Our hospital's ward services team wants to try a small robot that brings drinking water and medicine to the bedside.
We will build it to order and look after it in our own workshop.

1. Volume is ten robots a year. Materials and bought parts should stay under 1,800 euros a robot, with under 1,000 euros of tooling in all.
2. It serves hot water at 75 °C or more and cold water at 18 °C or less. One filling gives eight cold cups of 150 ml, and three hot cups can follow each other. Hot water is ready within ten minutes of plugging in.
3. Cups are up to 80 mm across and 150 mm tall. Cold water needs one hand. A locked hot tap stays dry under a 50 N push.
4. It carries 1 kg of medicine on a washable tray with a flat area of at least 180 x 50 mm. The tray must not slide on a ramp.
5. Its parking bay allows 520 mm width, 530 mm length and 760 mm height. Empty mass is at most 18 kg.
6. It follows our dark floor tape at 0.2 m/s, stops for obstacles, climbs 1:12 ramps and crosses 6 mm sills. A charge lasts three hours of rounds, half of them driving.
7. It stays put without power and does not fall over when someone pushes it near the top. It has an emergency stop. One nurse can then wheel it away, lifting no more than 120 N.
8. While parked it runs from 230 V through a standard C14 lead, at up to 600 W. It must not drive off plugged in, heat an empty tank or let spilt water reach the mains.
9. The water store that is refilled daily can be wiped out by hand. All water drains into a jug 160 mm high.
10. It should look friendly, and it must not record patients.

**Design reasoning**

**What has to be carried**

1. **Load case.** I take 190 N for the filled robot: about 16 kg of machine, 2.3 kg of water and 1 kg of medicine. A 1:12 ramp takes 190 x 0.083 = 16 N, and rolling about 10 N. On 80 mm wheels that is 26 x 0.04 / 2 = 0.5 N m at each of two driven wheels.

**Getting wheels into a 520 mm width**

2. **Drive at the back, castors in front.** Two triangular side housings, each 44 mm wide, flank a 374 mm body. Swivelling 75 mm castors would need housings at least 75 mm wide inside, or 81 outside, and 374 + 2 x 81 = 536 mm breaks the limit. Each nose therefore holds a 75 x 26 omni wheel, whose rollers slip sideways in turns.

3. **Worm gear motors.** They are rated at 1 N m with 2 N m peak, against the 0.5 N m needed. At 60 rpm they give 0.25 m/s. Spur gears would waste less, but need a brake to hold on a ramp; the worms lock without power.

4. **The gearbox carries no wheel load.** Each wheel sits on its own 8 mm stainless axle in two 608 bearings with lip seals (2RS). The dished wheel centre puts the tyre's middle 15 mm from the cheek, between bearing centres at 3.5 and 17.5 mm. The axle's head is a socket for the motor's D shaft.

**Locked wheels and a push on the head**

5. **Anti-tip rollers.** The centre of mass lies 100 mm ahead of the axle, so about 190 x 100 / 630 = 30 N on the head lifts the castors. Two 40 mm rollers stand 90 mm behind the axle and 10 mm off the floor. They touch at 6.4 degrees of lean and move the tipping edge about 90 mm back.

6. **A rear handle.** Lifting takes 190 x 202 / 377 = 102 N, and the robot rolls away on its castors. The handle screws into two aluminium blocks on the tank stand. From there the load runs through the uprights and four M5 bolts to the deck plate and cheeks, not through acrylic walls.

**Sheet skin, metal skeleton**

7. **No moulds.** At ten a year, moulded shells would use up the tooling money. Chassis, deck plate and inner cheeks are 3 and 4 mm aluminium with tabs and slots, and take the loads. The torso is six equal acrylic strips with 30 degree mitres, cemented into a hexagon. Its lower walls lead leaks to the floor, which a 6 mm dam makes into a sump.

8. **A fixed face.** Laser-cut white eyes and a mouth on a black head are friendly and record nothing. A screen would add cost and power.

**Water without a pump**

9. **Gravity feed.** A low tank would steady the robot, but needs a pump to power and clean. I put the cold tank at the top, above both taps. It holds 190 x 108 x 77 mm = 1.6 litres at the full mark. The cold outlet stands 12 mm above the tank's floor, which leaves 1.35 litres for the cold tap.

10. **A small stored-heat tank.** A flow heater of 2 kW exceeds the supply limit. A 0.7 litre tank with a 500 W heater warms from 20 to 85 °C in 0.72 x 4,190 x 65 / 500 = 390 s. A dip tube brings cold water in near the bottom, while hot water leaves at the top. An 85 °C thermostat, a 95 °C hand-reset cut-out and a level probe 9 mm above the heater guard it.

11. **Solid-state cooling.** A compressor costs too much mass and room. A 40 mm Peltier module draws 55 W and cools an aluminium plate over the tank's whole back; an 80 mm fan clears the heat.

12. **Cleaning.** A lift-off cap opens a 90 mm filler for a hand. Both tanks are welded stainless steel. The drain cock's spout ends 186 mm above the floor.

**Hot water only on purpose**

13. **A lock behind the lever.** Button and cup lever swing as one, so a lock on the button alone would leave the joint between them to resist a cup. A nylon catch stands behind the hot lever's shoulders until a finger lifts it through the panel's underside. Its play moves the button about 0.4 mm at the stem, against 1 mm of lost motion. The rest is for bending: the arm deepens toward its foot, and a rib stiffens the panel.

**Power, cables and hoses**

14. **Two separate supplies.** A 12 V 9 Ah battery drives the robot; mains heats and cools only when it is parked. The stop button opens the motor relay. A magnet in the inlet's flap and a contact in the charging socket bar driving with either lead in.

15. **Wet and dry sides.** The right upright walls off the mains box, which has a hood. Signal wires go down to the base on the left; mains and 12 V leads pass the upright in grommets. Silicone hoses, 8 x 12, bend at 32 mm or more. An overflow and the sump drain into a catch tray.

16. **Finding the way.** Four infrared sensors read the tape through a window in the bottom plate, and an ultrasonic module looks ahead.

**Making**

- Laser-cut aluminium, acrylic, stainless steel and plywood: frame, housings, head, covers, tank sheets, compartment back. Bends suit a brake; acrylic bands are bent hot.
- Sawn bar and tube: posts, pillars, blocks, tank pipes. Square ends and tapped holes suffice. The torso's acrylic strips are sawn too, with the blade tilted for the mitres.
- Turned: axles, bearing housings, tap parts, filler collar and cap. Bearing seats are cut in one chucking.
- Nylon powder printing: panel, buttons and catch, whose shapes would need moulds otherwise.
- Filament printing: mains box and relay cover in flame-retardant ABS, sonar bracket in PETG.
- Vacuum forming: both trays, with sloped sides.
- Bought: motors, bearings, castors, rollers, battery, electronic modules, heater, thermostats, Peltier module, fan, cock, hoses.

**Assembly and service**

1. Cement torso, head and housings. Build the frame with its boards, then add each cheek with its wheel unit.
2. Fit bottom plate, housings and deck. Gauge the lock's play in the panel, then fit head, taps and panel to the torso and set it on the deck.
3. On the bench, drill the neutral hole of the level relay's cover out to 5.5 mm, since two 2.5 mm leads share it. Pass the relay's leads through the cover, plug them on, and seal the cover to the case and round them. Then bolt the uprights through the empty torso into the deck plate.
4. Slide in the shelf with cold tank and cooler; then hang the hot tank and clip its hoses. Plug its leads on, and seal the boots round them.
5. Fit filler, rear cover, handle and battery, then the cover over the battery and both trays. Test earth, interlocks and leaks before heating.

For descaling, once handle and rear cover are off, the hot tank comes out alone by three screws, four hose clips and its leads. Boots that are opened for this, or to reset the cut-out, are sealed anew. The battery slides out backward.

**Check against the brief**

- Price and tooling: not costed; quotes must be set against 1,800 and 1,000 euros. Cut sheet, printed parts and bought drives serve them.
- Hot water: heating time met by calculation, 6.5 minutes of ten. Cup temperature and three cups in a row: to be tested. At 78 °C, the 8 ml cooled in the hose make the first cup (142 x 78 + 8 x 20) / 150 = 74.9 °C, a miss: the thermostat must close higher. On rounds nothing heats the tank: losing an estimated 15 W, it falls from 85 to 75 °C in 0.72 x 4,190 x 10 / 15 = 2,000 s, and from 78 °C, where the thermostat may have let it cool, in 0.72 x 4,190 x 3 / 15 = 600 s. Hot cups through three hours are thus missed; may the robot be plugged in each time before hot cups are poured? The thermostat is a narrow one that closes again at 78 °C; common snap discs do so 10 to 15 K below their 85 °C, at 70 to 75 °C.
- Cold water: 1.35 litres against 1.2 for eight cups, met as long as no hot water is drawn, since hot cups come out of the same filling. Three hot cups leave 1.35 - 0.45 = 0.9 litres, or six cold cups, a miss: may the ward then refill early, or must tank and torso grow? The thermostat works from 8 to 15 °C; cooling in a warm ward is to be tested. On rounds nothing cools it: three hours from 15 to 18 °C allow a heat leak of 1.6 x 4,190 x 3 / 10,800 = 1.9 W. In a ward at 25 °C the 8 mm foam lets in an estimated 3 W and the idle Peltier module some 2 W, a miss: the foam must be thicker, and the thermostat must close lower, since foam doesn't stop the module's share.
- Cups: met, with 173 mm under the nozzles and 82 mm in front of the lever. The cold tap needs one hand.
- Locked hot tap at 50 N: to be tested. Its margin is tenths of a millimetre, so bending under 50 N must be worked out first, and play is gauged on every robot.
- Tray: 1 kg on a flat of about 202 x 58 mm, met for size. Grip of its rubber feet on a ramp: to be tested.
- Size: 468 x 480 x 688 mm in 520 x 530 x 760, met. Mass: estimated at 14 kg, and 16 kg in the load case; to be weighed.
- Speed: 0.25 m/s against 0.2, met. Ramp torque: half the rating, met. Tape following and stopping: to be tested. A bed table at head height escapes the one distance sensor, 42 mm above the floor; a higher one must be added.
- Sills: the lowest screw heads clear 6.8 mm. Climbing takes about 1.3 N m a wheel, within peak, but grip is to be tested. A 13 mm threshold stops this robot, the price of its low body.
- Running time: (1.5 + 0.6) A x 3 h = 6.3 Ah; to be tested. The battery's 9 Ah are a 20-hour figure: in three hours it gives about 7, and less with age. Unless the measured current is lower, it must be larger.
- Holding without power: met by the worms. Emergency stop: met, with its button at the back. Push on the head: to be tested, once the force that tips it over the rollers is worked out. Handle: 102 N of 120, met.
- Mains: 500 W plus about 70 W for cooling is 570 of 600 W, not surely met until the heater's tolerance is known. The battery's charger isn't in the model yet: may it have its own lead, or must it go behind the C14 inlet? Interlocks, dry-heating guard and splash protection: to be tested. The level relay's mains tabs lie on the tanks' side and wear insulated sleeves. Sleeves don't keep water out, so the relay is potted, and a cover over its tabs is sealed to its case and round every lead. The boots on thermostat and cut-out, whose lead holes face up, are sealed round their leads too. Below the supply the right upright has no window, through which a leak could splash to the mains side.
- Wiping by hand: to be tried with large hands; if they don't pass the 90 mm filler, it must grow. Jug: the spout ends at 186 mm, met for height. Draining all water: missed by about 1 ml, 0.3 ml each in the heater's boss and the two taps' chambers, and the taps must be opened to empty their own lines. Once water has run through them, the overflow and sump hoses keep another 8 + 6 = 14 ml or so where they dip under the chassis. May these remnants stay, or must the lines change? A straight drain pipe would end 19 mm above the cock, too little for a 32 mm hose bend, and a dip in the hose would keep a few millilitres more. The pipe is therefore bent toward the cock, and from its end the hose falls 222 - 203 = 19 mm without a dip.
- Face: fixed, no camera, met.
- Other weak spots: nothing but their own lip seals keeps water out of the wheel bearings, and the heat sink needs a profile with two wide lanes, still to be sourced.

**Open points**

- The buyer's answers on refilling, reheating, charging and remnants are due before the tanks' sheets are cut.

design.py (build123d, millimetres) builds the pieces and their assembly, and ends with product, the parts list, where each made piece names the folder of its shop programs. Its other words: bodies: what moves as one, the first standing still; joins: how the copies of a body hold; joints: a tree, each at 0 in the pose drawn; after: joints that move first; stops: copies that meet at the end of a range; followers: pushed along until they touch; rolls: how it runs on the floor; springs: their two ends; cables: drawn only; order: each copy with the way it comes from, and how far; show: about six seconds of the product at work; along: threaded on before the wire is fixed; carries: the load of its use; yearly: how many are made in a year; spec: the ratings, loads, sizes and flows of such a product; drives: what moves each axis; tools: tool points with their payload. Part 1 of 5:

FILE: design.py
"""Water-serving ward robot: two driven wheels under a tray compartment, and a hot and cold water dispenser in a hexagonal torso."""

import math

from build123d import *


SHEET = 3  # acrylic and aluminium plate
THIN = 1.2  # aluminium covers and the splash wall
GAP = 0.3  # between cut pieces that slip past each other
EDGE_BREAK = 0.3  # on the cut edges of both covers and the inner cheeks, before they are coated
CLEAR = {3: 3.4, 4: 4.5, 5: 5.5, 6: 6.6, 8: 8.4}  # ISO 273 clearance holes
SINK = 2.24  # ISO 10642 head, in thread diameters

# Side housings: rounded triangles, given as (y, z)
HALF = 187  # from the middle to a housing
HOUSING_W = 44
HOUSING_R = 30
NOSE_Y = 180  # centres of the lower corners
NOSE_Z = 40
PEAK_Z = 246  # centre of the upper corner
SLOPE = math.atan2(PEAK_Z - NOSE_Z, NOSE_Y)
BAND_END = 172  # in front the band stops here, and the underside is open
HEEL_END, HEEL_FLAT = 100, 3  # behind, it stops so many degrees short of the bottom, above the cheek's tail
CHEEK_X = HALF + SHEET  # outer face of an inner cheek
UNDERSIDE = NOSE_Z - HOUSING_R
PILLAR_D = 10
PILLAR_L = HOUSING_W - 2 * SHEET
PILLARS = [(0, 240), (-190, NOSE_Z), (125, 92), (0, NOSE_Z)]
CHEEK_WINDOW = (80, 84), (62, 112)  # in the rear bay: its middle and size
GROMMET_D = 12

# Compartment and frame
FRONT = -105
DECK_BACK = 97
DECK_Z = 172
DECK_PLATE_T = 4
DECK_PLATE_Z = DECK_Z - SHEET - DECK_PLATE_T
CHASSIS_Z = 55
CHASSIS_TOP = CHASSIS_Z + SHEET
FLOOR_Z = CHASSIS_TOP + SHEET
CHASSIS_BACK = 95
CHASSIS_NOTCH = (155, 72)  # corner left free for the motor
TAB = 20  # tabs of chassis and deck plate in the cheeks
BACK_Y = 25  # face of the plywood back
PLY_T = 4
WALL_Y = BACK_Y + PLY_T
BAY_Y = WALL_Y + THIN  # the rear bay begins here
POST_L = DECK_PLATE_Z - CHASSIS_TOP
POST_MID = CHASSIS_TOP + POST_L / 2
WALL_SCREWS = [(s * 174, POST_MID + t * 33) for s in (1, -1) for t in (1, -1)]
POST = 20
FRONT_POST_T = 8
REAR_POST_T = 12
FRONT_POST = (HALF - FRONT_POST_T / 2, FRONT + POST / 2)
REAR_POST = (HALF - POST / 2, BAY_Y + REAR_POST_T / 2)
POST_SCREWS = (POST_MID - 24, POST_MID + 24)  # heights
CHASSIS_TABS = (FRONT_POST[1], 10)
DECK_TABS = (-60, 60)
RAIL, RAIL_CORNER = 10, 2
RAIL_AT = (FRONT - RAIL / 2, 55)
CLEAT, CLEAT_L = 12, 70
CLEAT_CHEEK, CLEAT_COVER = 14, 28  # screws from a cleat's middle
BOTTOM_CLEAT = (-65, UNDERSIDE + SHEET + CLEAT / 2)
BOTTOM_FRONT, BOTTOM_BACK, BOTTOM_WING = -196, 10, -108
SLATS, SLAT_PITCH, SLAT_W, SLAT_L, SLAT_Y, SLAT_SLANT = 23, 14.5, 5, 24, -176, 12  # the row of slots along its front edge
COMB_AT, COMB_COLUMNS, COMB_ROWS, COMB_CELL, COMB_PITCH = (157, -122), 4, 7, 7.5, 10.5  # a honeycomb at each end
CLIP_L, CLIP_W, CLIP_H, CLIP_WALL = 20, 10, 5.8, 0.9  # self-adhesive cable clip
CLIP_MID = CLIP_H / 2
BUNDLE_CLIP, LIGHT_CLIPS = (-64, 76), [(-57, -85), (57, -81)]
BAY_FRONT, BAY_BACK = 98, 192  # the bay cover's floor
BAY_OUT, BAY_TOP, BAY_CLEAT, BAY_PANEL = 37, 132, 78, 50  # its slope lies so far out from the axle; its top edge, cleats and switch lie so far up the slope
BAY_FUSES, BAY_JACK_X = {"main": 42, "board": -36}, -68
CATCH_SIZE, CATCH_LEAN, CATCH_Y, CATCH_SLOT = (250, 84, 20), 5, 146, (18, 51)  # 0.3 litres; it lifts out over a sill at the back
CATCH_Z = UNDERSIDE + THIN
WASTE_XS, WASTE_END, TIE_Y, TIE_W, TIE_T = (-96.5, -109), 116, 86, 4.8, 1.2  # the two waste hoses end over it, tied to the chassis
CHASSIS_CABLE = (-135, 80)
LIGHT_CABLE = (-42, 158.5)
STRIP_W, STRIP_RUN, STRIP_RISE, STRIP_R, STRIP_PITCH = 8, 60, 100, 10, 8
TRAY_L, TRAY_W, TRAY_H, TRAY_T, TRAY_LEAN = 232, 88, 28, 2, 12
TRAY_AT = (-10, -57)
FOOT_D, FOOT_H, TRAY_FEET = 8, 2, (180, 40)  # rubber feet keep the tray in place on a ramp
TRAY_Z = FLOOR_Z + FOOT_H

# Wheel unit; its own z runs outward from the cheek's outer face
WHEEL_D, WHEEL_W, RIM_D, RIM_T, WEB_T = 80, 25, 70, 3, 4
AXLE_Y, AXLE_Z = 160, WHEEL_D / 2  # in the heel, 100 behind the centre of mass
BEARING_BORE, BEARING_D, BEARING_W, BEARING_RING = 8, 22, 7, 12.5  # 608
BEARING_STACK = 3 * BEARING_W
CLIP_GROOVE, CLIP_SLOT, CLIP_T = 23, 1.1, 1  # DIN 472 22 x 1
FLANGE_D, FLANGE_T, FLANGE_PCD = 60, 8, 52
SPIGOT_D, SPIGOT_L, BARREL_D, LIP_D, LIP_T = 28, 2.8, 30, 19, 1.5
SHOULDER_D, HUB_SPACER_L = 11.5, 2.5
JOURNAL, HUB_SEAT = BEARING_BORE + 0.004, BEARING_BORE - 0.03  # k5 in the bearings, whose housing is K7; the wheel slips on
SPACER_D, HUB_SPACER_BORE = BEARING_D - 0.2, BEARING_BORE + 0.2
WEB_Z = BEARING_STACK + HUB_SPACER_L
RIM_Z = WEB_Z + WEB_T - WHEEL_W
HUB_D, HUB_L = 22, 9
AXLE_END = WEB_Z + WEB_T + HUB_L
HUB_SCREW_Z = AXLE_END - HUB_L / 2
WEB_HOLE, WEB_PCD = 12, 43
AXLE_FLAT, AXLE_FLAT_L, AXLE_CENTRE, SOCKET_PILOT = 3, 6, 2.5, 7.8
SOCKET_D, SOCKET_L, SOCKET_DEEP, SOCKET_SCREW_Z = 18, 14, 12, -11.5  # the coupling end of the axle
MOTOR_SPACER = 15
MOTOR_Z = -SHEET - MOTOR_SPACER - SHEET
GEARBOX, GEARBOX_END, GEARBOX_HOLES, GEARBOX_THREAD = (58, 40, 33), 18, (48, 30), 6  # worm gearbox; the motor points up the housing's slope
MOTOR_CAN, MOTOR_CAN_L, MOTOR_ENCODER, MOTOR_BOSS, MOTOR_BOSS_H = 31.5, 52, 12, 13, 1
MOTOR_SHAFT, MOTOR_FLAT, MOTOR_SHAFT_L, MOTOR_FLAT_L = 8, 3, 15, 12
CASTOR_D, CASTOR_W, CASTOR_SLEEVE, CASTOR_BORE, CASTOR_ROLLER, CASTOR_ROLLER_L = 75, 26, (12, 30), 8, 12, 20  # an omni wheel in each nose
CASTOR_Y, CASTOR_Z, CASTOR_WASHER_T = -142, CASTOR_D / 2, 1.6
ROLLER_D, ROLLER_W, ROLLER_SLEEVE, ROLLER_STUD = 40, 15, (10, 17), (6, 30)  # an anti-tip roller behind each wheel, on a tail of the inner cheek
ROLLER_Y, ROLLER_Z, TAIL_W = AXLE_Y + 90, UNDERSIDE + ROLLER_D / 2, 20  # it clears a 1:12 ramp, and meets the floor when the robot leans back 6.4 degrees

# Electrics in the base
BATTERY = (151, 65, 94)
BATTERY_Y, BATTERY_PLAY = BAY_Y + 10 + BATTERY[1] / 2, 1.5  # the play takes the largest case that is sold
BATTERY_TABS = (62, 18)
STRAP_W, STRAP_T = 20, 1.5
SEAT_W, SEAT_FRONT, SEAT_BACK = 168, BAY_Y + GAP, 113  # a fence on three sides: the battery slides out backward
PCB_T, STANDOFF_L = 1.6, 8
BOARD_Y = WALL_Y + STANDOFF_L
CONTROL_AT, CONTROL_SIZE, CONTROL_HOLES = (-122, 113), (80, 94), (70, 84)
PLUG_PITCH = {"VH": 3.96, "XH": 2.5, "PH": 2}  # JST series; VH takes the battery's 0.75 mm2 wires
CONTROL_PLUGS = {  # place, series and pins; only the encoders' plugs are alike, and these have one pin-out
    "power": ((-32, 28), "VH", 2), "charge": ((21, 20), "VH", 4),
    "relay": ((-32, 16), "XH", 2), "stop": ((-20, 40), "XH", 3), "left encoder": ((32, -16), "XH", 4), "right encoder": ((-32, -24), "XH", 4),
    "radio": ((15, 40), "XH", 5), "driver": ((-32, -2), "XH", 6),
    "light": ((-20, 28), "PH", 2), "mains": ((-8, 40), "PH", 3), "sonar": ((32, 3), "PH", 4), "line": ((32, 24), "PH", 6),
}
DRIVER_AT, DRIVER_SIZE, DRIVER_HOLES = (122, 134), (60, 50), (52, 42)
RELAY_AT, RELAY, RELAY_H, RELAY_TAB = (112, 84), 28, 25, 22  # ISO 7588 mini relay
SONAR_AT, SONAR_SIZE, SONAR_HOLES, SONAR_PITCH, SONAR_CAN, SONAR_CAN_L = (-91, 41.5), (45, 20), (40, 15), 26, 16, 12  # HC-SR04
SONAR_STAND, SONAR_FOOT, SONAR_BOLTS = 6, 22, (15, -76)
LINE_Y, LINE_SIZE, LINE_PITCH, LINE_WINDOW = -4, (80, 14), 18, (64, 7)  # on top of the bottom plate, looking through it

# Torso
HEX_R = 213
HEX_FLAT = HEX_R * math.cos(math.radians(30))
HEX_IN = (HEX_FLAT - SHEET) / math.cos(math.radians(30))  # to an inner corner
HEX_Z = DECK_Z + HEX_FLAT
TORSO_D = 300
TORSO_Y, TORSO_BACK = FRONT + TORSO_D / 2, FRONT + TORSO_D
TORSO_FLOOR, TORSO_TOP = DECK_Z + SHEET, HEX_Z + HEX_FLAT
CEILING = TORSO_TOP - SHEET
ALCOVE_Y = FRONT + 110
ROOM_Y = ALCOVE_Y + SHEET
TORSO_BOLTS = [(s * 80, y) for s in (1, -1) for y in (40, 88)]
DECK_CABLE, DECK_CABLE_D = (-80, 64), 12
DECK_HOSES, HOSE_HOLE = [(-55, 18), (-75, 18)], 14  # sump and overflow
DAM_H, DAM_T, DAM_Y, SLEEVE_D, SLEEVE_L = 6, 2, TORSO_BACK - 0.5, 18, 30  # the torso's floor is a sump, with a sleeve round each way through it
SUMP_SHOULDER, SUMP_BARB, SUMP_BORE = (13, 5), 16, 5.5
FLOOR_HOSES = [(-167, -54), (-170, -74)]
LUG, LUG_L, LUG_PITCH = 12, 34, 120  # cemented blocks that take the covers' screws
ALCOVE_CABLES, CABLE_HOLE = [(-88, 378), (90, 384)], 8  # radio and lamps; nothing over 12 V passes the alcove's back

# Neck and head
HEAD_W, HEAD_H, HEAD_Y = 140, 121, -5  # inside it is as deep as a lug is long
NECK_W, NECK_H, NECK_BOLTS = 60, 26, 20
NECK_D = 30
HEAD_Z = TORSO_TOP + NECK_H
HEAD_LUGS = (HEAD_W - 2 * SHEET - LUG, HEAD_H - 2 * SHEET - LUG)
EYE_X, EYE_Z, EYE_D, EYE_BORE, PUPIL_D = 34.5, 85, 42, 29, 11
MOUTH_Z, MOUTH, MOUTH_BAR, FEATURE_T = 29, (66, 24), 6, 2
RADIO = (36, 20)

# Dispenser panel; its own y runs up from its lower edge, and z forward from the alcove's back
PANEL_W, PANEL_Z, PANEL_R, PANEL_T = 222, 359, 22, 2.5
PANEL_STEP, PANEL_CROWN, CROWN_R, CROWN_Z = 61, 71, 1400, 449
BEZEL_W, BEZEL_H, BEZEL_EDGE, BEZEL_TOP = 4, 8, 1, 526
FLANK_W, FLANK_Z, FLANK_D = 232, 394, 35
PANEL_SCREWS = [(s * 110, z) for s in (1, -1) for z in (402, 505)]
LAMP_ZS, LAMP_W, LAMP_H = (476, 451), 20, 5
LAMP_BOARD, LAMP_BOARD_HOLES, LAMP_BOARD_S = (48, 40), 38, 55
LAMP_Z = sum(LAMP_ZS) / 2
BUTTON_W, BUTTON_H, BUTTON_Z, BUTTON_FACE, BUTTON_BEVEL = 48, 39, 409.5, 83, (6.5, 5)
BUTTON_BROW, BUTTON_BLEND, WINDOW_BEVEL = (9, 1.5), 3, 1.2
BUTTON_SKIRT, BUTTON_T, BUTTON_PLAY = 64, 2, 1
PIVOT_Z, PIVOT_S, PIVOT_D, PIVOT_EYE, PIVOT_LUG = 490, 60, 4, 11, 5.5  # button and cup lever swing as one, on a pin in the panel
ARM_W, ARM_ROOT, ARM_BACK, ARM_KNEE = 12, 415, 59.5, 427
ARM_FRONT, ARM_HEEL = 66.5, 9  # the arm deepens just above the tap body, so that a locked button can't be bent on to the stem
PANEL_RIB_Z, PANEL_RIB_S = PIVOT_Z + PIVOT_EYE / 2 + BUTTON_PLAY, 44  # a rib carries the pivots' lugs to the panel's sides
PADDLE_W, PADDLE_TIP = 16, 305
LEVER_W, LEVER_TOP, LEVER_LINK, PADDLE_S, LEVER_R, LEVER_SCREWS = 36, 427, 369, 25, 4, (11, 421)
LEVER_REST, LEVER_SWING, LOST_MOTION = 384, 3.7, 1  # it rests on a pad in the panel, clear of the stem even when the tap is hot, and lands on the tap body
INSERT_D, INSERT_L = 5, 8  # M4 heat-set insert

# Child lock of the hot tap: a catch stands behind the cup lever until a finger lifts it through the panel's underside
LOCK_S, LOCK_EYE, LOCK_LUG, LOCK_END_PLAY = 5, 8, 6.5, 0.5  # it swings on a pin between two lugs
LOCK_PLAY, LOCK_SWING = 0.3, 25  # locked, the lever stays within its lost motion
LOCK_PRONG, LOCK_LAND, LOCK_LEAD = 8, (-3.5, 1.5), (3, 2)  # a prong on each side of the paddle; the lead-in under its land pushes the lever home
LOCK_BAR, LOCK_ARM = (18, 3), 9
LOCK_PAD, LOCK_PAD_S, LOCK_PAD_T, LOCK_PAD_R = (28, 22), 23, 5, 2  # the pad lies on the panel's floor, midway between the taps
LOCK_OPENING, LOCK_OPENING_R = (24, 18), 6  # a fingertip goes in, a cup's rim doesn't
LOCK_BRIDGE, LOCK_LEDGE_S, LOCK_POST_S = (10, 4), 28, 36
LOCK_SPRING_S, LOCK_SPRING_L, LOCK_PEG = 19, 20, (6, 5, 2.5)  # the spring sits on a peg at each end
LOCK_SPRING_D, LOCK_SPRING_WIRE, LOCK_SPRING_COILS, LOCK_SPRING_FREE = 8, 0.7, 9, 28

# Taps; their own z runs forward from the alcove's back
TAP_X, TAP_Z = 48, 400
TAP_D, TAP_HEAD_D, TAP_HEAD, TAP_NOSE_D, TAP_L = 32, 56, 33, 14, 63
TAP_SHOULDER = 53.5  # the cup lever lands here
TAP_SPIGOT, TAP_SPIGOT_L, TAP_KEY, TAP_PLAY = 26, 2.8, 11, 0.1  # a spigot with a flat centres and clocks the tap in the alcove's back
TAP_FLAT, TAP_FLAT_W, TAP_FLAT_AT = 27, 16, 46  # the nozzle's seat; it runs out at the shoulder
TAP_THREAD, TAP_PITCH, TAP_THREAD_L, TAP_RUNOUT = 18, 1.5, 12, 17  # M18 x 1.5, a pipe union
TAP_CHAMBER, TAP_SEAT, TAP_THROAT, TAP_OUTLET = 15, 37, 8, 45
CAP_D, CAP_T, CAP_BARB, CAP_NOSE, CAP_RING, CAP_WELL = 32, 6, 18, 23, 19.5, 9
RING_CORD, RING_GROOVE, RING_DEEP, SLIDING_RING_DEEP, PISTON_PLAY = 1.5, 2, 1.2, 1.25, 0.1
SEAL_D, SEAL_BORE, SEAL_GROOVE, SEAL_T, SEAL_SQUEEZED = 11, 6, 6.2, 2, 1.7
SEAL_Z, KEEPER_D, KEEPER_L = TAP_SEAT - SEAL_SQUEEZED, 7.4, 1.2  # a collar pulls the seal off its seat
STEM_HEAD, STEM_PILOT_D, STEM_NECK_D, STEM_PISTON, STEM_RING = 32, 7, 4, 54, 57.5
STEM_SQUARE = 12  # the head's corners guide the stem, and the water passes its flats
STEM_END, STEM_TIP, STEM_CENTRE, VALVE_LIFT = 69, 5, 1.6, 5
SPRING_D, SPRING_WIRE, SPRING_COILS, SPRING_FREE = 9, 0.7, 11, 41  # 6 N shut, 7.7 N open
SPRING_L = STEM_HEAD - CAP_WELL
NOZZLE_D, NOZZLE_BORE, NOZZLE_Z = 12, 5, 348
NOZZLE_THREAD, NOZZLE_THREAD_L, NOZZLE_NECK, NOZZLE_WAY = 10, 22, 8.6, 16  # M10 x 1; its way through panel and lever
NOZZLE_L = TAP_Z - TAP_FLAT - NOZZLE_Z

# Tanks and their stand
STAND_X, STAND_FOOT, STAND_Y, STAND_W, STAND_T, SHELF_Z = 100, 67, 110, 164, 2, 408.5
SHELF_X, SHELF_FRONT, SHELF_BACK, SHELF_CLINCH = 146, 17, 146, 5.4
SHELF_SCREWS = [(s * 137, y) for s in (1, -1) for y in (40, 116)]  # from below, beside the uprights
STAND_EARTH, STAND_GROMMETS = (176, 256), [(158, 308), (152, 354), (156, 274)]  # mains, 12 V and the reed contact each have their own
FOAM = 8
COLD_W, COLD_D, COLD_H, COLD_T = 192, 110, 106, 0.8  # 2.1 litres, 1.6 up to the level pin
COLD_Y, COLD_Z = SHELF_FRONT + COLD_D / 2, SHELF_Z + SHEET + FOAM
COLD_BACK, COLD_TOP = SHELF_FRONT + COLD_D, COLD_Z + COLD_H
COLD_FEET = [(s * 78, y) for s in (1, -1) for y in (36, 108)]
COLD_SENSOR = (76, COLD_Y)  # the cold thermostat, under the tank's floor
TANK_SPACER_D, TANK_SPACER_BORE = 12, 6.4
PIPE_D, PIPE_T, SPIGOT, STANDPIPE, DIP_TUBE = 9, 1.5, 30, 130, 110
HOSE_SEAT, CLAMP_AT = 8.2, 8  # a neck behind each pipe's bead, where the clip sits
VENT_TOP = COLD_TOP - 4
OVERFLOW_TOP = VENT_TOP - 14  # at 95 C the water in the vent stands 9.5 above the cold tank's, so the overflow runs before the vent can spill
LEVEL_Z, LEVEL_PIN = OVERFLOW_TOP - 10, (4, 25)  # fill until the pin, seen through the filler, goes under; a 1:12 slope lifts the level 6 at the overflow
FEED, VENT, HOT_OUT, DRAIN, OVERFLOW = (20, 110), (-40, 113), (-8, 126), (-30, 60), (-75, COLD_Y)  # the hot tank's hose joints are reached from the rear opening
DRAIN_BEND, DRAIN_RUN, DRAIN_GRIP = 232, 36, 20  # the drain pipe turns toward the cock at this height, and ends so far from the turn's corner; its hose sits on the straight end
ELBOW_Y, ELBOW_R, ELBOW_RISE, ELBOW_RUN = 112, 18, 14, 14
ELBOW_END = ELBOW_Y - ELBOW_R - ELBOW_RUN - SPIGOT  # of the spigot that is welded to it
HOT_AT, HOT_D, HOT_T, HOT_L = (-10, 92), 101.6, 1.5, 95  # 0.7 litres, of 4 inch tube
HANGER_L, HANGER_R, EAR_D = 60, 64, 16
HOT_TOP = SHELF_Z - HANGER_L
HOT_Z = HOT_TOP - HOT_L - 2 * HOT_T
THERMOSTAT_AT, CUT_OUT_AT = (20, -19), (-20, -19)  # from the hot tank's middle; both on its top, where the water is hottest
HOT_EARTH, THERMOSTAT_PITCH = (32, 8), 24
BOSS_D, BOSS_L, BOSS_SPIGOT, HEATER_THREAD, HEATER_PITCH, HEATER_D, HEATER_L = 30, 12, 26, 20, 1.5, 16, 80  # M20 x 1.5
PROBE_AT, PROBE_THREAD, PROBE_BOSS_D, PROBE_BOSS_L, PROBE_SPIGOT, PROBE_SEAL = (0, 8), 10, 16, 7, 13, 1  # M10 x 1, in the hot tank's top; the thread draws the gland on to a fibre ring
PROBE_D, PROBE_L, PROBE_TAB, PROBE_INSULATOR = 3, 18, 17, (6, -15, 10)  # its tip is wet only when the heater lies 9 under water
LEVEL_AT, LEVEL_RELAY, LEVEL_PITCH = (118, 260), (48, 40, 22), 58  # the probe's relay, on the right upright, as (y, z)
FILLER_BORE, COLLAR_SPIGOT, COLLAR_LAND, COLLAR_FLANGE, COLLAR_T, COLLAR_PCD = 90, 94, 104, 122, 3, 113  # a hand passes, to wipe the tank out
FILLER_HOLE, GASKET_T, GASKET_SQUEEZED, BACKING_T = COLLAR_SPIGOT + 2 * GAP, 3, 2, 4  # the collar is fast to the top wall alone; its land sets the gasket's squeeze
LID_HOLE, LIP_FLANGE, LIP_ROOM, LIP_BORE, LID_FOAM = 102, 106, 98.4, 93.4, 5  # it slides in a lip seal in the tank's lid, which may lie 2.5 higher or lower and 2 aside
COLLAR_Z, COLLAR_L = TORSO_TOP + GASKET_SQUEEZED, 21  # the flange's underside, and the length below it
FILLER_D, FILLER_L, FILLER_T, FILLER_PLAY, FILLER_WALL = 98, 11, COLLAR_T, 0.6, 5  # a lift-off lid, flush with the collar
FILLER_CORD, FILLER_GROOVE = 2.5, (85.8, -7.6, -4.4)
KNOB_D, KNOB_NECK, KNOB_H, KNOB_HEAD, FILTER, AIR_BORE, AIR_HOLE = 38, 28, 18, 6, (20, 5), 10, 4  # the tank breathes through a filter in its knob
COOLER_Z, PELTIER, PELTIER_T, COLD_BLOCK_L, COLD_BLOCK_HOLE = 466, 40, 4, 86, 6
SPREADER_BACK = COLD_BACK + SHEET  # a plate over the tank's whole back takes the heat from the water
SINK_L, SINK_BASE, SINK_H, FIN_T, FIN_PITCH, SINK_LAND = 90, 5, 28, 1.3, 4.4, 21
FINS = [s * (k + 0.5) * FIN_PITCH for s in (1, -1) for k in (*range(7), 9.25, 10.25)]  # with a lane on each side for nuts and screws
SINK_Y, SINK_X = SPREADER_BACK + FOAM + PELTIER_T, max(FINS) + FIN_T / 2
FAN_S, FAN_T, FAN_P, FAN_BORE, FAN_HUB = 80, 20, 71.5, 76.4, 35
PSU_Y, PSU_Z, PSU_SIZE, PSU_HOLES = 80, 344, (129, 97, 30), (85, 77)
HOSE_D, HOSE_BORE, HOSE_R, CLAMP_W = 12, 8, 32, 6  # no bend is tighter, so that no hose kinks
VALVE_AT, VALVE_HOLE, VALVE_BRACKET, VALVE_SCREWS = (-70, 203), 14.2, (46, 32, 42), (171, 11)  # the drain cock; a jug 180 high stands under it
VALVE_Y = TORSO_BACK - 0.5

# Mains box, on the dry side of the right upright; its face shows in a window of the rear cover. Places are (x, z)
BOX_SIZE, BOX_T, BOX_Z, BOX_FACE = (62, 110, 69), 2, 345, TORSO_BACK - GAP
BOX_AT = (STAND_X + BOX_SIZE[0] / 2, BOX_Z)
BOX_SCREWS = [(y, BOX_Z + s * 50.5) for y in (150, 172) for s in (1, -1)]  # (y, z)
BOX_RIM, BOX_SKIRT, HOOD_Z, HOOD_L = 3, 14, 394, 14  # a hood sheds spilt water
INLET_AT, HOT_SWITCH, COLD_SWITCH = (BOX_AT[0], 320), (BOX_AT[0] + 13.5, 375), (BOX_AT[0] - 13.5, 375)
INLET_CUT, INLET_SCREWS, INLET_DEPTH = (27.5, 31), 20, 28  # IEC 60320 C14
FLAP_AT, FLAP_W, FLAP_L, FLAP_FOOT, FLAP_STAND, FLAP_PIN = (BOX_AT[0], 349), 32, 61, 8, 6, 6  # it hangs over the inlet, and can't fall shut on a plug
MAGNET_D, REED = 10, (23, 6, 8)  # a reed contact under the box lies end on to the flap's magnet, whose field runs along it: 4.5 mT, for a pull-in of 1.5

# Rear cover of the torso, given as (x, z)
REAR_Y = TORSO_BACK + THIN
STOP_AT, COVER_EARTH, VALVE_WINDOW = (-150, 360), (30, 222), (26, 38)
STOP_HOLE = 22.3
HANDLE_X, HANDLE_H, HANDLE_W, HANDLE_GRIP, HANDLE_SEAT = 112, 45, 20, 12, 8  # lifted by this handle, the locked wheels come off the floor and it rolls on its castors
HANDLE_BLOCK, HANDLE_BLOCK_L, HANDLE_WAY = 12, 47, 9  # two blocks behind the cover carry it to the uprights
HANDLE_Z, BLOCK_SCREWS = SHELF_Z + HANDLE_BLOCK / 2, (154, 172)

# Bought units, from their data sheets
ROCKER_L = 31  # rim length, in front of the panel
ROCKER_W = 25  # rim width
ROCKER_RIM = 2.2  # rim thickness
ROCKER_CUT_L = 28.5  # cut-out length
ROCKER_CUT_W = 22  # cut-out width
ROCKER_PANEL_MIN = 0.8  # thinnest panel
ROCKER_PANEL_MAX = 3  # thickest panel
ROCKER_DEPTH = 17  # body depth behind the panel's front, without the tabs
ROCKER_TILT = 8  # tilt of the rocker to either side
ROCKER_TAB_W = 6.3  # width of the push-on tabs
ROCKER_TAB_L = 9  # length of the tabs
ROCKER_TABS = [[0, -5.5], [0, 5.5], [10, -5.5], [10, 5.5]]  # tabs' places, x and y
STOP_D = 22  # threaded body in the hole
STOP_COLLAR = 29.5  # collar diameter
STOP_COLLAR_H = 11  # collar height
STOP_HEAD = 40  # mushroom head diameter
STOP_HEAD_H = 19  # head height
STOP_RISE = 39  # head's top above the panel
STOP_TRAVEL = 5  # travel to the latch
STOP_PANEL = 2  # panel thickness that it is drawn for
STOP_MAX_PANEL = 5  # thickest panel
STOP_NUT = 29  # fixing ring diameter
STOP_NUT_H = 6  # fixing ring height
STOP_DEEP = 47  # depth behind the panel's front
STOP_BLOCK_W = 10  # width of one contact block
STOP_BLOCK_L = 38  # length of the contact blocks
STOP_BLOCKS = 1  # contact blocks side by side
STOP_SCREW = 5.5  # head of a terminal screw, turned from behind

LOW = (Align.CENTER, Align.CENTER, Align.MIN)
HIGH = (Align.CENTER, Align.CENTER, Align.MAX)


def polar(radius, angles, centre=(0, 0)):
    return [(centre[0] + radius * math.cos(math.radians(a)), centre[1] + radius * math.sin(math.radians(a))) for a in angles]


def corners(size, centre=(0, 0)):
    return [(centre[0] + s * size[0] / 2, centre[1] + t * size[1] / 2) for s in (1, -1) for t in (1, -1)]


def shifted(spots, origin):
    return [(u - origin[0], v - origin[1]) for u, v in spots]


def pierce(d, spots):
    """Round holes in the open sketch."""
    with Locations(*spots):
        Circle(d / 2, mode=Mode.SUBTRACT)


def section_of(profile):
    """Half section of a turned piece, from its corners as (diameter, z)."""
    with BuildSketch(Plane.XZ) as half:
        with BuildLine():
            Polyline(*[(d / 2, z) for d, z in profile], close=True)
        make_face()
    return half.sketch


def folded(line, t, r):
    """Section of a sheet that lies to the left of a line, bent at the line's corners to the inside radius r."""
    points = [Vector(p) for p in line]
    ways = [(b - a).normalized() for a, b in zip(points, points[1:])]
    lefts = [Vector(-w.Y, w.X) for w in ways]
    mitres = [lefts[0], *((a + b) / (1 + a.dot(b)) for a, b in zip(lefts, lefts[1:])), lefts[-1]]
    others = [p + m * t for p, m in zip(points, mitres)]
    with BuildSketch() as section:
        Polygon(*points, *reversed(others), align=None)
        for k in range(1, len(points) - 1):
            left = ways[k - 1].cross(ways[k]).Z > 0
            for corner, radius in ((points[k], r + t * left), (others[k], r + t * (not left))):
                fillet(section.vertices().sort_by_distance(corner)[0], radius)
    return section.sketch


def make_plate(length, width, t, hole=0, spots=()):
    with BuildPart() as plate:
        with BuildSketch():
            Rectangle(length, width)
            if hole:
                pierce(hole, spots)
        extrude(amount=t)
    return plate.part


def make_ring(d, bore, length):
    with BuildPart() as ring:
        with BuildSketch():
            Circle(d / 2)
            if bore:
                Circle(bore / 2, mode=Mode.SUBTRACT)
        extrude(amount=length)
    return ring.part


def drilled(holes):
    """Holes in the open part, each (mouth, way in, diameter, depth); threads stand at their major diameter."""
    for mouth, way, d, depth in holes:
        with Locations(Plane(mouth, z_dir=way)):
            Cylinder(d / 2, depth, align=LOW, mode=Mode.SUBTRACT)


def tapped(holes, lead=4):
    """Blind threads in the open part, with the tap drill's run-on beyond them."""
    drilled(holes)
    drilled([(mouth, way, TAP_DRILL[d], depth + lead) for mouth, way, d, depth in holes])


TAP_DRILL = {3: 2.5, 4: 3.3, 5: 4.2, 6: 5, 8: 6.8, 10: 9}


# ---------------------------------------------------------------- frame

HOUSING_CENTRES = [(NOSE_Y, NOSE_Z), (0, PEAK_Z), (-NOSE_Y, NOSE_Z)]
BAND_TOE = NOSE_Y + HOUSING_R / math.tan(SLOPE / 2)
HEEL_TURN = 180 - HEEL_END - math.degrees(SLOPE)
HEEL_TANGENT, = polar(HOUSING_R, [HEEL_END - 90], (NOSE_Y, NOSE_Z))
BAND_LINE = [*polar(HEEL_FLAT, [HEEL_END + 180], HEEL_TANGENT), *polar(HOUSING_R * math.tan(math.radians(HEEL_TURN / 2)), [HEEL_END], HEEL_TANGENT),
             (0, PEAK_Z + HOUSING_R / math.cos(SLOPE)), (-BAND_TOE, UNDERSIDE), (-BAND_END, UNDERSIDE)]


def on_slope(up, out):
    """(y, z) of a place so far up the housings' rear slope from the axle, and so far out toward that slope."""
    return (AXLE_Y - up * math.cos(SLOPE) + out * math.sin(SLOPE), AXLE_Z + up * math.sin(SLOPE) + out * math.cos(SLOPE))


UP_SLOPE, DOWN_SLOPE, OFF_SLOPE = (0, -math.cos(SLOPE), math.sin(SLOPE)), (0, math.cos(SLOPE), -math.sin(SLOPE)), (0, math.sin(SLOPE), math.cos(SLOPE))
FLANGE_SCREWS = polar(FLANGE_PCD / 2, (0, 110, 250))  # clear of the gearbox
GEARBOX_MID = (GEARBOX_END - GEARBOX[0] / 2, 0)
MOTOR_SCREWS = corners(GEARBOX_HOLES, GEARBOX_MID)
BAY_COVER = [(BAY_FRONT, UNDERSIDE), (BAY_BACK, UNDERSIDE), (BAY_BACK, AXLE_Z + (BAY_OUT - (BAY_BACK - AXLE_Y) * math.sin(SLOPE)) / math.cos(SLOPE)), on_slope(BAY_TOP, BAY_OUT)]
CLEAT_OUT = BAY_OUT - THIN - CLEAT / 2
CHEEK_POST_SCREWS = [(y, z) for y in (FRONT_POST[1], REAR_POST[1]) for z in POST_SCREWS]
CHEEK_CLEAT_SCREWS = [(BOTTOM_CLEAT[0] + s * CLEAT_CHEEK, BOTTOM_CLEAT[1]) for s in (1, -1)]
CHEEK_COVER_SCREWS = [on_slope(BAY_CLEAT + s * CLEAT_CHEEK, CLEAT_OUT) for s in (1, -1)]
BOTTOM_SCREWS = corners((2 * CHEEK_X + CLEAT, 2 * CLEAT_COVER), (0, BOTTOM_CLEAT[0]))
BAY_SCREWS = corners((2 * HALF - CLEAT, 2 * CLEAT_COVER), (0, BAY_CLEAT))  # (x, up the slope)
TIE_X, TIE_SPAN = sum(WASTE_XS) / 2, WASTE_XS[0] - WASTE_XS[1] + HOSE_D
POST_FEET = [(s * x, y) for x, y in (FRONT_POST, REAR_POST) for s in (1, -1)]
SONAR_FIXINGS = [(s * SONAR_BOLTS[0], SONAR_BOLTS[1]) for s in (1, -1)]
BOARD_POSTS = corners(CONTROL_HOLES, CONTROL_AT) + corners(DRIVER_HOLES, DRIVER_AT)
COMB = [(COMB_AT[0] + (column - (COMB_COLUMNS - 1 - row % 2) / 2) * COMB_PITCH, COMB_AT[1] + (row - (COMB_ROWS - 1) / 2) * COMB_PITCH * math.sin(math.radians(60)))
        for row in range(COMB_ROWS) for column in range(COMB_COLUMNS - row % 2)]
RELAY_STUD = (RELAY_AT[0] + RELAY_TAB, RELAY_AT[1])


def housing_outline(radius):
    """The rounded triangle of a housing, in the open sketch."""
    Polygon(*HOUSING_CENTRES, align=None)
    offset(amount=radius)


def hose_slot():
    """The waste hoses' way down, in the open sketch."""
    (x0, y0), (x1, y1) = FLOOR_HOSES
    SlotCenterPoint(((x0 + x1) / 2, (y0 + y1) / 2), (x0, y0), HOSE_HOLE, mode=Mode.SUBTRACT)


def make_inner_cheek():
    with BuildPart() as cheek:
        with BuildSketch():
            housing_outline(HOUSING_R - SHEET - GAP)
            with Locations((0, UNDERSIDE + SHEET)):  # it stands on the bottom plate
                Rectangle(2 * BAND_END - 2, 2 * SHEET, align=(Align.CENTER, Align.MIN))
            SlotCenterPoint(((NOSE_Y + ROLLER_Y) / 2, ROLLER_Z), (ROLLER_Y, ROLLER_Z), TAIL_W)
            pierce(ROLLER_STUD[0], [(ROLLER_Y, ROLLER_Z)])  # M6 clinch stud, flush inside so that the bay cover slides past
            pierce(SPIGOT_D + 0.2, [(AXLE_Y, AXLE_Z)])
            pierce(CLEAR[4], [on_slope(-u, v) for u, v in FLANGE_SCREWS] + PILLARS + CHEEK_CLEAT_SCREWS + CHEEK_COVER_SCREWS + [RAIL_AT])
            pierce(CLEAR[5], CHEEK_POST_SCREWS)
            pierce(CLEAR[CASTOR_BORE], [(CASTOR_Y, CASTOR_Z)])
            with Locations(CHEEK_WINDOW[0]):
                RectangleRounded(*CHEEK_WINDOW[1], 15, mode=Mode.SUBTRACT)
            for ys, z, t in ((CHASSIS_TABS, CHASSIS_Z, SHEET), (DECK_TABS, DECK_PLATE_Z, DECK_PLATE_T)):
                with Locations(*[(y, z + t / 2) for y in ys]):
                    Rectangle(TAB + GAP, t + GAP, mode=Mode.SUBTRACT)
        extrude(amount=SHEET)
    return cheek.part


def make_outer_cheek():
    with BuildPart() as cheek:
        with BuildSketch():
            housing_outline(HOUSING_R - SHEET - 0.05)
            with Locations((0, UNDERSIDE)):  # fills the gap between the band's ends
                Rectangle(2 * (BAND_END - GAP), 2 * SHEET, align=(Align.CENTER, Align.MIN))
            pierce(CLEAR[4], PILLARS)
        extrude(amount=SHEET)
    return cheek.part


def make_housing_band():
    with BuildPart() as band:
        extrude(folded(BAND_LINE, SHEET, HOUSING_R - SHEET), amount=HOUSING_W, dir=(0, 0, 1))
    return band.part


def make_chassis():
    with BuildPart() as chassis:
        with BuildSketch() as flat:
            with Locations((0, FRONT)):
                Rectangle(2 * HALF, CHASSIS_NOTCH[1] - FRONT, align=(Align.CENTER, Align.MIN))
                Rectangle(2 * CHASSIS_NOTCH[0], CHASSIS_BACK - FRONT, align=(Align.CENTER, Align.MIN))
                Rectangle(SEAT_W, SEAT_BACK - FRONT, align=(Align.CENTER, Align.MIN))
            fillet(flat.vertices().filter_by_position(Axis.Y, CHASSIS_NOTCH[1] - 1, SEAT_BACK + 1), 3)
            with Locations(*[(0, y) for y in CHASSIS_TABS]):
                Rectangle(2 * CHEEK_X - GAP, TAB)
            with Locations((0, -25)):  # windows under the floor
                RectangleRounded(88, 84, 10, mode=Mode.SUBTRACT)
            with Locations((106, -36), (-106, -36)):
                RectangleRounded(92, 106, 10, mode=Mode.SUBTRACT)
            with Locations(*[(0, BATTERY_Y + s * (BATTERY[1] + SHEET) / 2) for s in (1, -1)]):
                Rectangle(STRAP_W + GAP, SHEET, mode=Mode.SUBTRACT)
            with Locations(*[(s * 44, BATTERY_Y) for s in (1, -1)]):  # and under the battery
                RectangleRounded(44, 44, 10, mode=Mode.SUBTRACT)
            with Locations(*[(TIE_X + s * (TIE_SPAN + TIE_T) / 2, TIE_Y) for s in (1, -1)]):
                SlotOverall(TIE_W + 4, SHEET, rotation=90, mode=Mode.SUBTRACT)
            hose_slot()
            pierce(CLEAR[4], POST_FEET)
            pierce(CLEAR[3], SONAR_FIXINGS)
            pierce(GROMMET_D, [CHASSIS_CABLE])
        extrude(amount=SHEET)
        with Locations(*[(x, y, SHEET) for x, y in SONAR_FIXINGS]):
            CounterSinkHole(CLEAR[3] / 2, SINK * 3 / 2, counter_sink_angle=90)
    return chassis.part


def make_floor():
    with BuildPart() as floor:
        with BuildSketch():
            with Locations((0, FRONT)):
                Rectangle(2 * (HALF - GAP), BACK_Y - GAP - FRONT, align=(Align.CENTER, Align.MIN))
            with Locations(*POST_FEET[:2]):
                Rectangle(FRONT_POST_T + 2 * GAP, POST + 2 * GAP, mode=Mode.SUBTRACT)
            hose_slot()
        extrude(amount=SHEET)
    return floor.part


def make_battery_seat():
    with BuildPart() as seat:
        with BuildSketch():
            with Locations((0, SEAT_BACK)):
                RectangleRounded(SEAT_W, SEAT_BACK - SEAT_FRONT, 3, align=(Align.CENTER, Align.MAX))
            with Locations((0, BATTERY_Y - BATTERY[1] / 2)):
                RectangleRounded(BATTERY[0] + 2 * BATTERY_PLAY, 2 * BATTERY[1], 1, align=(Align.CENTER, Align.MIN), mode=Mode.SUBTRACT)
                Rectangle(STRAP_W + 5, 4 * STRAP_T, mode=Mode.SUBTRACT)
        extrude(amount=SHEET)
    return seat.part


def make_bottom_plate():
    with BuildPart() as plate:
        with BuildSketch() as flat:
            with Locations((0, BOTTOM_BACK)):
                Rectangle(2 * (HALF - GAP), BOTTOM_BACK - BOTTOM_FRONT, align=(Align.CENTER, Align.MAX))
                Rectangle(2 * (CHEEK_X + PILLAR_L - GAP), BOTTOM_BACK - BOTTOM_WING, align=(Align.CENTER, Align.MAX))
            fillet(flat.vertices(), 3)
            pierce(CLEAR[4], BOTTOM_SCREWS)
            with Locations((0, LINE_Y)):
                RectangleRounded(*LINE_WINDOW, 1, mode=Mode.SUBTRACT)
            with Locations((0, SLAT_Y)):
                with GridLocations(SLAT_PITCH, 0, SLATS, 1):
                    SlotOverall(SLAT_L, SLAT_W, rotation=90 + SLAT_SLANT, mode=Mode.SUBTRACT)
            with Locations(*[(s * x, y) for s in (1, -1) for x, y in COMB]):
                RegularPolygon(COMB_CELL / 2, 6, major_radius=False, rotation=30, mode=Mode.SUBTRACT)
        extrude(amount=SHEET)
    return plate.part


def make_deck_plate():
    with BuildPart() as plate:
        with BuildSketch():
            with Locations((0, FRONT)):
                Rectangle(2 * HALF, DECK_BACK - FRONT, align=(Align.CENTER, Align.MIN))
            with Locations(*[(0, y) for y in DECK_TABS]):
                Rectangle(2 * CHEEK_X - GAP, TAB)
            with Locations((0, -42)):  # windows under the deck
                RectangleRounded(98, 84, 10, mode=Mode.SUBTRACT)
            with Locations((120, -40), (-120, -40)):
                RectangleRounded(110, 88, 10, mode=Mode.SUBTRACT)
            with Locations((0, 58)):
                RectangleRounded(110, 46, 10, mode=Mode.SUBTRACT)
            SlotCenterPoint(((DECK_HOSES[0][0] + DECK_HOSES[1][0]) / 2, DECK_HOSES[0][1]), DECK_HOSES[0], HOSE_HOLE + 2, mode=Mode.SUBTRACT)
            pierce(DECK_CABLE_D + 4, [DECK_CABLE])  # wider than the acrylic's hole, which guards the cables
            pierce(6.4, TORSO_BOLTS)  # M5 clinch nuts
            pierce(CLEAR[4], POST_FEET[2:])
        extrude(amount=DECK_PLATE_T)
        with Locations(*[(x, y, DECK_PLATE_T) for x, y in POST_FEET[2:]]):
            CounterSinkHole(CLEAR[4] / 2, SINK * 4 / 2, counter_sink_angle=90)
    return plate.part


def make_deck():
    with BuildPart() as deck:
        with BuildSketch():
            with Locations((0, FRONT)):
                Rectangle(2 * (HALF - GAP), DECK_BACK - FRONT, align=(Align.CENTER, Align.MIN))
            with Locations((0, -42)):  # a window, which the torso covers
                RectangleRounded(180, 100, 10, mode=Mode.SUBTRACT)
            pierce(HOSE_HOLE, DECK_HOSES)
            pierce(DECK_CABLE_D, [DECK_CABLE])
            pierce(6, TORSO_BOLTS)
        extrude(amount=SHEET)
    return deck.part


def wall_outline():
    """Splash wall and plywood back, in the open sketch, as (x, z)."""
    with Locations((0, CHASSIS_TOP)):
        Rectangle(2 * (HALF - GAP), POST_L - GAP, align=(Align.CENTER, Align.MIN))
    pierce(CLEAR[4], WALL_SCREWS)


def make_compartment_back():
    with BuildPart() as back:
        with BuildSketch():
            wall_outline()
            with Locations((LIGHT_CABLE[0], DECK_PLATE_Z)):
                SlotOverall(26, 12, rotation=90, mode=Mode.SUBTRACT)
        extrude(amount=PLY_T)
    return back.part


def make_splash_wall():
    with BuildPart() as wall:
        with BuildSketch():
            wall_outline()
            pierce(4.2, BOARD_POSTS)  # M3 clinch standoffs
            pierce(4, [RELAY_STUD])
            pierce(6, [LIGHT_CABLE])
        extrude(amount=THIN)
    return wall.part

FRONT_POST_BLIND = [((0, 0, 0), (0, 0, 1), 4, 11)]
FRONT_POST_THROUGH = [((FRONT_POST_T / 2, 0, z - CHASSIS_TOP), (-1, 0, 0), 5, FRONT_POST_T) for z in POST_SCREWS]
REAR_POST_BLIND = [((0, 0, 0), (0, 0, 1), 4, 11), ((0, 0, POST_L), (0, 0, -1), 4, 11), *(((POST / 2, 0, z - CHASSIS_TOP), (-1, 0, 0), 5, 10) for z in POST_SCREWS)]
REAR_POST_THROUGH = [((x - REAR_POST[0], -REAR_POST_T / 2, z - CHASSIS_TOP), (0, 1, 0), 4, REAR_POST_T) for x, z in WALL_SCREWS if x > 0]
RAIL_HOLES = [((0, 0, s * HALF), (0, 0, -s), 4, 11) for s in (1, -1)]
CLEAT_HOLES = [*(((CLEAT / 2, 0, s * CLEAT_CHEEK), (-1, 0, 0), 4, CLEAT) for s in (1, -1)), *(((0, CLEAT / 2, s * CLEAT_COVER), (0, -1, 0), 4, CLEAT) for s in (1, -1))]
LUG_HOLES = [((0, 0, LUG_L), (0, 0, -1), 4, 11)]


def pillar_holes(length):
    return [((0, 0, 0), (0, 0, 1), 4, 11), ((0, 0, length), (0, 0, -1), 4, 11)]


def make_front_post():
    with BuildPart() as post:
        Box(FRONT_POST_T, POST, POST_L, align=LOW)
        tapped(FRONT_POST_BLIND)
        drilled(FRONT_POST_THROUGH)
    return post.part


def make_rear_post():
    """The right one; turned over, it is the left one."""
    with BuildPart() as post:
        Box(POST, REAR_POST_T, POST_L, align=LOW)
        tapped(REAR_POST_BLIND)
        drilled(REAR_POST_THROUGH)
    return post.part


def make_front_rail():
    with BuildPart() as rail:
        with BuildSketch():
            RectangleRounded(RAIL, RAIL, RAIL_CORNER)
        extrude(amount=HALF, both=True)
        tapped(RAIL_HOLES)
    return rail.part


def make_cleat():
    with BuildPart() as cleat:
        Box(CLEAT, CLEAT, CLEAT_L)
        drilled(CLEAT_HOLES)
    return cleat.part


def make_pillar(length=PILLAR_L):
    with BuildPart() as pillar:
        Cylinder(PILLAR_D / 2, length, align=LOW)
        tapped(pillar_holes(length))
    return pillar.part


def make_hanger():
    return make_pillar(HANGER_L)


def make_bay_cover():
    """Its section is drawn as (y, z); its own z is the robot's x."""
    with BuildPart() as cover:
        extrude(folded(BAY_COVER, THIN, THIN), amount=HALF - GAP, dir=(0, 0, 1), both=True)
        with BuildSketch(Plane((*on_slope(0, BAY_OUT), 0), x_dir=(0, 0, -1), z_dir=(*OFF_SLOPE[1:], 0))):  # the slope, seen from behind
            with Locations(*BAY_SCREWS):
                Circle(CLEAR[4] / 2)
            with Locations((0, BAY_PANEL)):
                Rectangle(ROCKER_CUT_W, ROCKER_CUT_L)
            with Locations(*[(-x, BAY_PANEL) for x in BAY_FUSES.values()]):
                Circle(12.3 / 2)
            with Locations((-BAY_JACK_X, BAY_PANEL)):
                Circle(8.2 / 2)
            with Locations((0, BAY_CLEAT + 24)):  # the battery's and motors' air, under the torso's overhang
                with GridLocations(12, 0, 14, 1):
                    SlotOverall(36, 4, rotation=90)
        extrude(amount=-THIN, mode=Mode.SUBTRACT)
        with BuildSketch(Plane((BAY_BACK, sum(CATCH_SLOT) / 2, 0), x_dir=(0, 0, -1), z_dir=(1, 0, 0))):
            RectangleRounded(CATCH_SIZE[0] + 6, CATCH_SLOT[1] - CATCH_SLOT[0], 3)
        extrude(amount=-THIN, mode=Mode.SUBTRACT)
    return cover.part


TRAY_WALL = 1.5  # the 2 mm sheet thins as it is drawn


def tray_body(wall, size=(TRAY_L, TRAY_W, TRAY_H), lean=TRAY_LEAN):
    """A tray's outside (0), or what lies so far inside it."""
    length, width, height = size
    side = wall * math.hypot(1, lean / height)
    with BuildPart() as body:
        for z in (wall, height):
            inset = side + lean * (1 - z / height)
            with BuildSketch(Plane.XY.offset(z)):
                Rectangle(length - 2 * inset, width - 2 * inset)
        loft(ruled=True)
        fillet(body.edges() - body.edges().group_by(Axis.Z)[-1], 2 * TRAY_T - wall)
    return body.part


def make_tray(*shape):
    with BuildPart() as tray:
        add(tray_body(0, *shape))
        add(tray_body(TRAY_WALL, *shape), mode=Mode.SUBTRACT)
    return tray.part


def make_catch_tray():
    return make_tray(CATCH_SIZE, CATCH_LEAN)


def make_sonar_bracket():
    """The module's back lies on z = 0; the foot goes under the chassis."""
    top = CHASSIS_Z - SONAR_AT[1]
    with BuildPart() as bracket:
        with BuildSketch(Plane.XY.offset(-SONAR_STAND)):
            with Locations((0, top)):
                Rectangle(SONAR_SIZE[0], top + SONAR_SIZE[1] / 2, align=(Align.CENTER, Align.MAX))
            with Locations((0, 6)):
                Rectangle(14, 8, mode=Mode.SUBTRACT)  # for the plug
        extrude(amount=SHEET)
        with Locations((0, top, -SHEET)):
            Box(SONAR_SIZE[0], SHEET, SONAR_FOOT, align=(Align.CENTER, Align.MAX, Align.MAX))
        with Locations(*corners(SONAR_HOLES)):
            Box(5, 5, SONAR_STAND, align=HIGH)
            Cylinder(0.9, SONAR_STAND, align=HIGH, mode=Mode.SUBTRACT)
        drilled([((x, top, SONAR_AT[0] - y), (0, -1, 0), CLEAR[3], SHEET) for x, y in SONAR_FIXINGS])
    return bracket.part


# ---------------------------------------------------------------- wheel unit

BARREL_END = BEARING_STACK + LIP_T
HOUSING_NOSE = [(BARREL_D - 1, BARREL_END), (BARREL_D, BARREL_END - 0.5), (BARREL_D, FLANGE_T), (FLANGE_D - 1, FLANGE_T), (FLANGE_D, FLANGE_T - 0.5)]
HOUSING_BACK = [(SPIGOT_D - 1, -SPIGOT_L), (SPIGOT_D, 0.5 - SPIGOT_L), (SPIGOT_D, 0), (FLANGE_D - 1, 0), (FLANGE_D, 0.5)]
HOUSING_BORE = [(BEARING_D + 1, -SPIGOT_L), (BEARING_D, 0.5 - SPIGOT_L), (BEARING_D, BEARING_STACK), (LIP_D, BEARING_STACK), (LIP_D, BARREL_END)]
HOUSING_HOLES = [((x, y, 0), (0, 0, 1), 4, FLANGE_T) for x, y in FLANGE_SCREWS]
SOCKET_END = -SHEET - SOCKET_L
AXLE_OUTSIDE = [(HUB_SEAT - 1, AXLE_END), (HUB_SEAT, AXLE_END - 0.5), (HUB_SEAT, BEARING_STACK + 1), (JOURNAL, BEARING_STACK), (JOURNAL, 0),
                (SHOULDER_D, 0), (SHOULDER_D, -SHEET), (SOCKET_D - 1, -SHEET), (SOCKET_D, -SHEET - 0.5), (SOCKET_D, SOCKET_END + 0.5)]
AXLE_HOLES = [((SOCKET_D / 2, 0, SOCKET_SCREW_Z), (-1, 0, 0), 4, SOCKET_D / 2 - MOTOR_FLAT + 0.5)]
WHEEL_CUP = [(RIM_D - 2 * RIM_T + 1, RIM_Z), (RIM_D - 2 * RIM_T, RIM_Z + 0.5), (RIM_D - 2 * RIM_T, WEB_Z)]
WHEEL_HUB = [(HUB_D - 1, AXLE_END), (HUB_D, AXLE_END - 0.5), (HUB_D, WEB_Z + WEB_T), (RIM_D - 2, WEB_Z + WEB_T), (RIM_D, WEB_Z + WEB_T - 1)]
WHEEL_WINDOWS = polar(WEB_PCD / 2, range(30, 360, 60))
WHEEL_HOLES = [((HUB_D / 2, 0, HUB_SCREW_Z), (-1, 0, 0), 4, HUB_D / 2 - 3)]


def make_bearing_housing():
    with BuildPart() as housing:
        revolve(section_of(HOUSING_NOSE + HOUSING_BACK[::-1] + HOUSING_BORE), Axis.Z)
        Cylinder(CLIP_GROOVE / 2, CLIP_SLOT, align=HIGH, mode=Mode.SUBTRACT)
        drilled(HOUSING_HOLES)
    return housing.part


def make_bearing_spacer():
    return make_ring(SPACER_D, LIP_D, BEARING_W)


def make_hub_spacer():
    return make_ring(SHOULDER_D, HUB_SPACER_BORE, HUB_SPACER_L)


def make_inner_spacer():
    return make_ring(SHOULDER_D, HUB_SPACER_BORE, BEARING_W)


def make_axle():
    """Its head is the coupling: a socket for the motor's D shaft."""
    with BuildPart() as axle:
        floor = SOCKET_END + SOCKET_DEEP
        socket = [(MOTOR_SHAFT + 0.8, SOCKET_END), (MOTOR_SHAFT, SOCKET_END + 0.4), (MOTOR_SHAFT, floor), (SOCKET_PILOT, floor), (SOCKET_PILOT, floor + 0.6), (0, floor + 0.6 + 0.3 * SOCKET_PILOT)]
        revolve(section_of([(0, AXLE_END - AXLE_CENTRE / 2), (AXLE_CENTRE, AXLE_END), *AXLE_OUTSIDE, (SOCKET_D - 1, SOCKET_END), *socket]), Axis.Z)
        drilled(AXLE_HOLES)
        with Locations((AXLE_FLAT, 0, HUB_SCREW_Z)):
            Box(BEARING_BORE, BEARING_BORE, AXLE_FLAT_L, align=(Align.MIN, Align.CENTER, Align.CENTER), mode=Mode.SUBTRACT)
    return axle.part


def make_wheel_centre():
    with BuildPart() as wheel:
        revolve(section_of([(BEARING_BORE, AXLE_END), *WHEEL_HUB, (RIM_D, RIM_Z + 0.5), (RIM_D - 1, RIM_Z), *WHEEL_CUP, (BEARING_BORE, WEB_Z)]), Axis.Z)
        drilled([((x, y, WEB_Z), (0, 0, 1), WEB_HOLE, WEB_T) for x, y in WHEEL_WINDOWS] + WHEEL_HOLES)
    return wheel.part


def make_tyre():
    return make_ring(WHEEL_D, RIM_D, WHEEL_W)


def make_motor_plate():
    with BuildPart() as plate:
        with BuildSketch():
            with Locations(GEARBOX_MID):
                RectangleRounded(GEARBOX[0] + 2, GEARBOX[1] + 2, 6)
            for screw in FLANGE_SCREWS:
                SlotCenterPoint((screw[0] / 2, screw[1] / 2), screw, 12)
            pierce(MOTOR_BOSS + GAP, [(0, 0)])
            pierce(CLEAR[4], MOTOR_SCREWS + FLANGE_SCREWS)
        extrude(amount=SHEET)
    return plate.part


# ---------------------------------------------------------------- torso, neck and head

NECK_FIXINGS = [(s * NECK_BOLTS, HEAD_Y) for s in (1, -1)]
NECK_HOLES = [((x, 0, 0), (0, 0, 1), d, NECK_H) for x, d in ((-NECK_BOLTS, CLEAR[4]), (0, CABLE_HOLE), (NECK_BOLTS, CLEAR[4]))]
COLLAR_SCREWS = polar(COLLAR_PCD / 2, range(45, 360, 90))
TOP_WALL_HOLES = [(CLEAR[4], NECK_FIXINGS), (CLEAR[3], shifted(COLLAR_SCREWS, (0, -COLD_Y))), (CABLE_HOLE, [(0, HEAD_Y)]), (FILLER_HOLE, [(0, COLD_Y)])]
BOTTOM_WALL_HOLES = [(6, TORSO_BOLTS), (PIPE_D + 0.1, DECK_HOSES[:1]), (HOSE_HOLE, DECK_HOSES[1:]), (DECK_CABLE_D, [DECK_CABLE])]
SUMP_END = -SUMP_SHOULDER[1] - SUMP_BARB
SUMP_TAIL = [(HOSE_BORE - 0.2, SUMP_END), (PIPE_D, SUMP_END + 4), (HOSE_SEAT, SUMP_END + 5), (HOSE_SEAT, -SUMP_SHOULDER[1]), (SUMP_SHOULDER[0], -SUMP_SHOULDER[1])]
SUMP_HEAD = [(PIPE_D - 0.6, SHEET), (PIPE_D, SHEET - 0.3), (PIPE_D, 0), (SUMP_SHOULDER[0], 0)]
SLANTED = (60, 120, 240, 300)
LUG_SPOTS = [(a, s * LUG_PITCH / 2) for a in SLANTED for s in (1, -1)]
LUG_R = HEX_FLAT - SHEET - LUG / 2
REAR_SCREWS = [(u * math.cos(math.radians(a)) - LUG_R * math.sin(math.radians(a)), HEX_Z - u * math.sin(math.radians(a)) - LUG_R * math.cos(math.radians(a))) for a, u in LUG_SPOTS]
FAN_SCREWS = corners((FAN_P, FAN_P))
INLET_FIXINGS = [(INLET_AT[0] + s * INLET_SCREWS, INLET_AT[1]) for s in (1, -1)]


def make_torso_wall(holes=()):
    """Outer face on z = 0, both ends mitred at 30 degrees."""
    with BuildPart() as wall:
        with BuildSketch(Plane.XZ):
            Polygon((-HEX_R / 2, 0), (HEX_R / 2, 0), (HEX_IN / 2, SHEET), (-HEX_IN / 2, SHEET), align=None)
        extrude(amount=TORSO_D / 2, both=True)
        drilled([((x, y - TORSO_Y, 0), (0, 0, 1), d, SHEET) for d, spots in holes for x, y in spots])
    return wall.part


def make_top_wall():
    return make_torso_wall(TOP_WALL_HOLES)


def make_bottom_wall():
    return make_torso_wall(BOTTOM_WALL_HOLES)
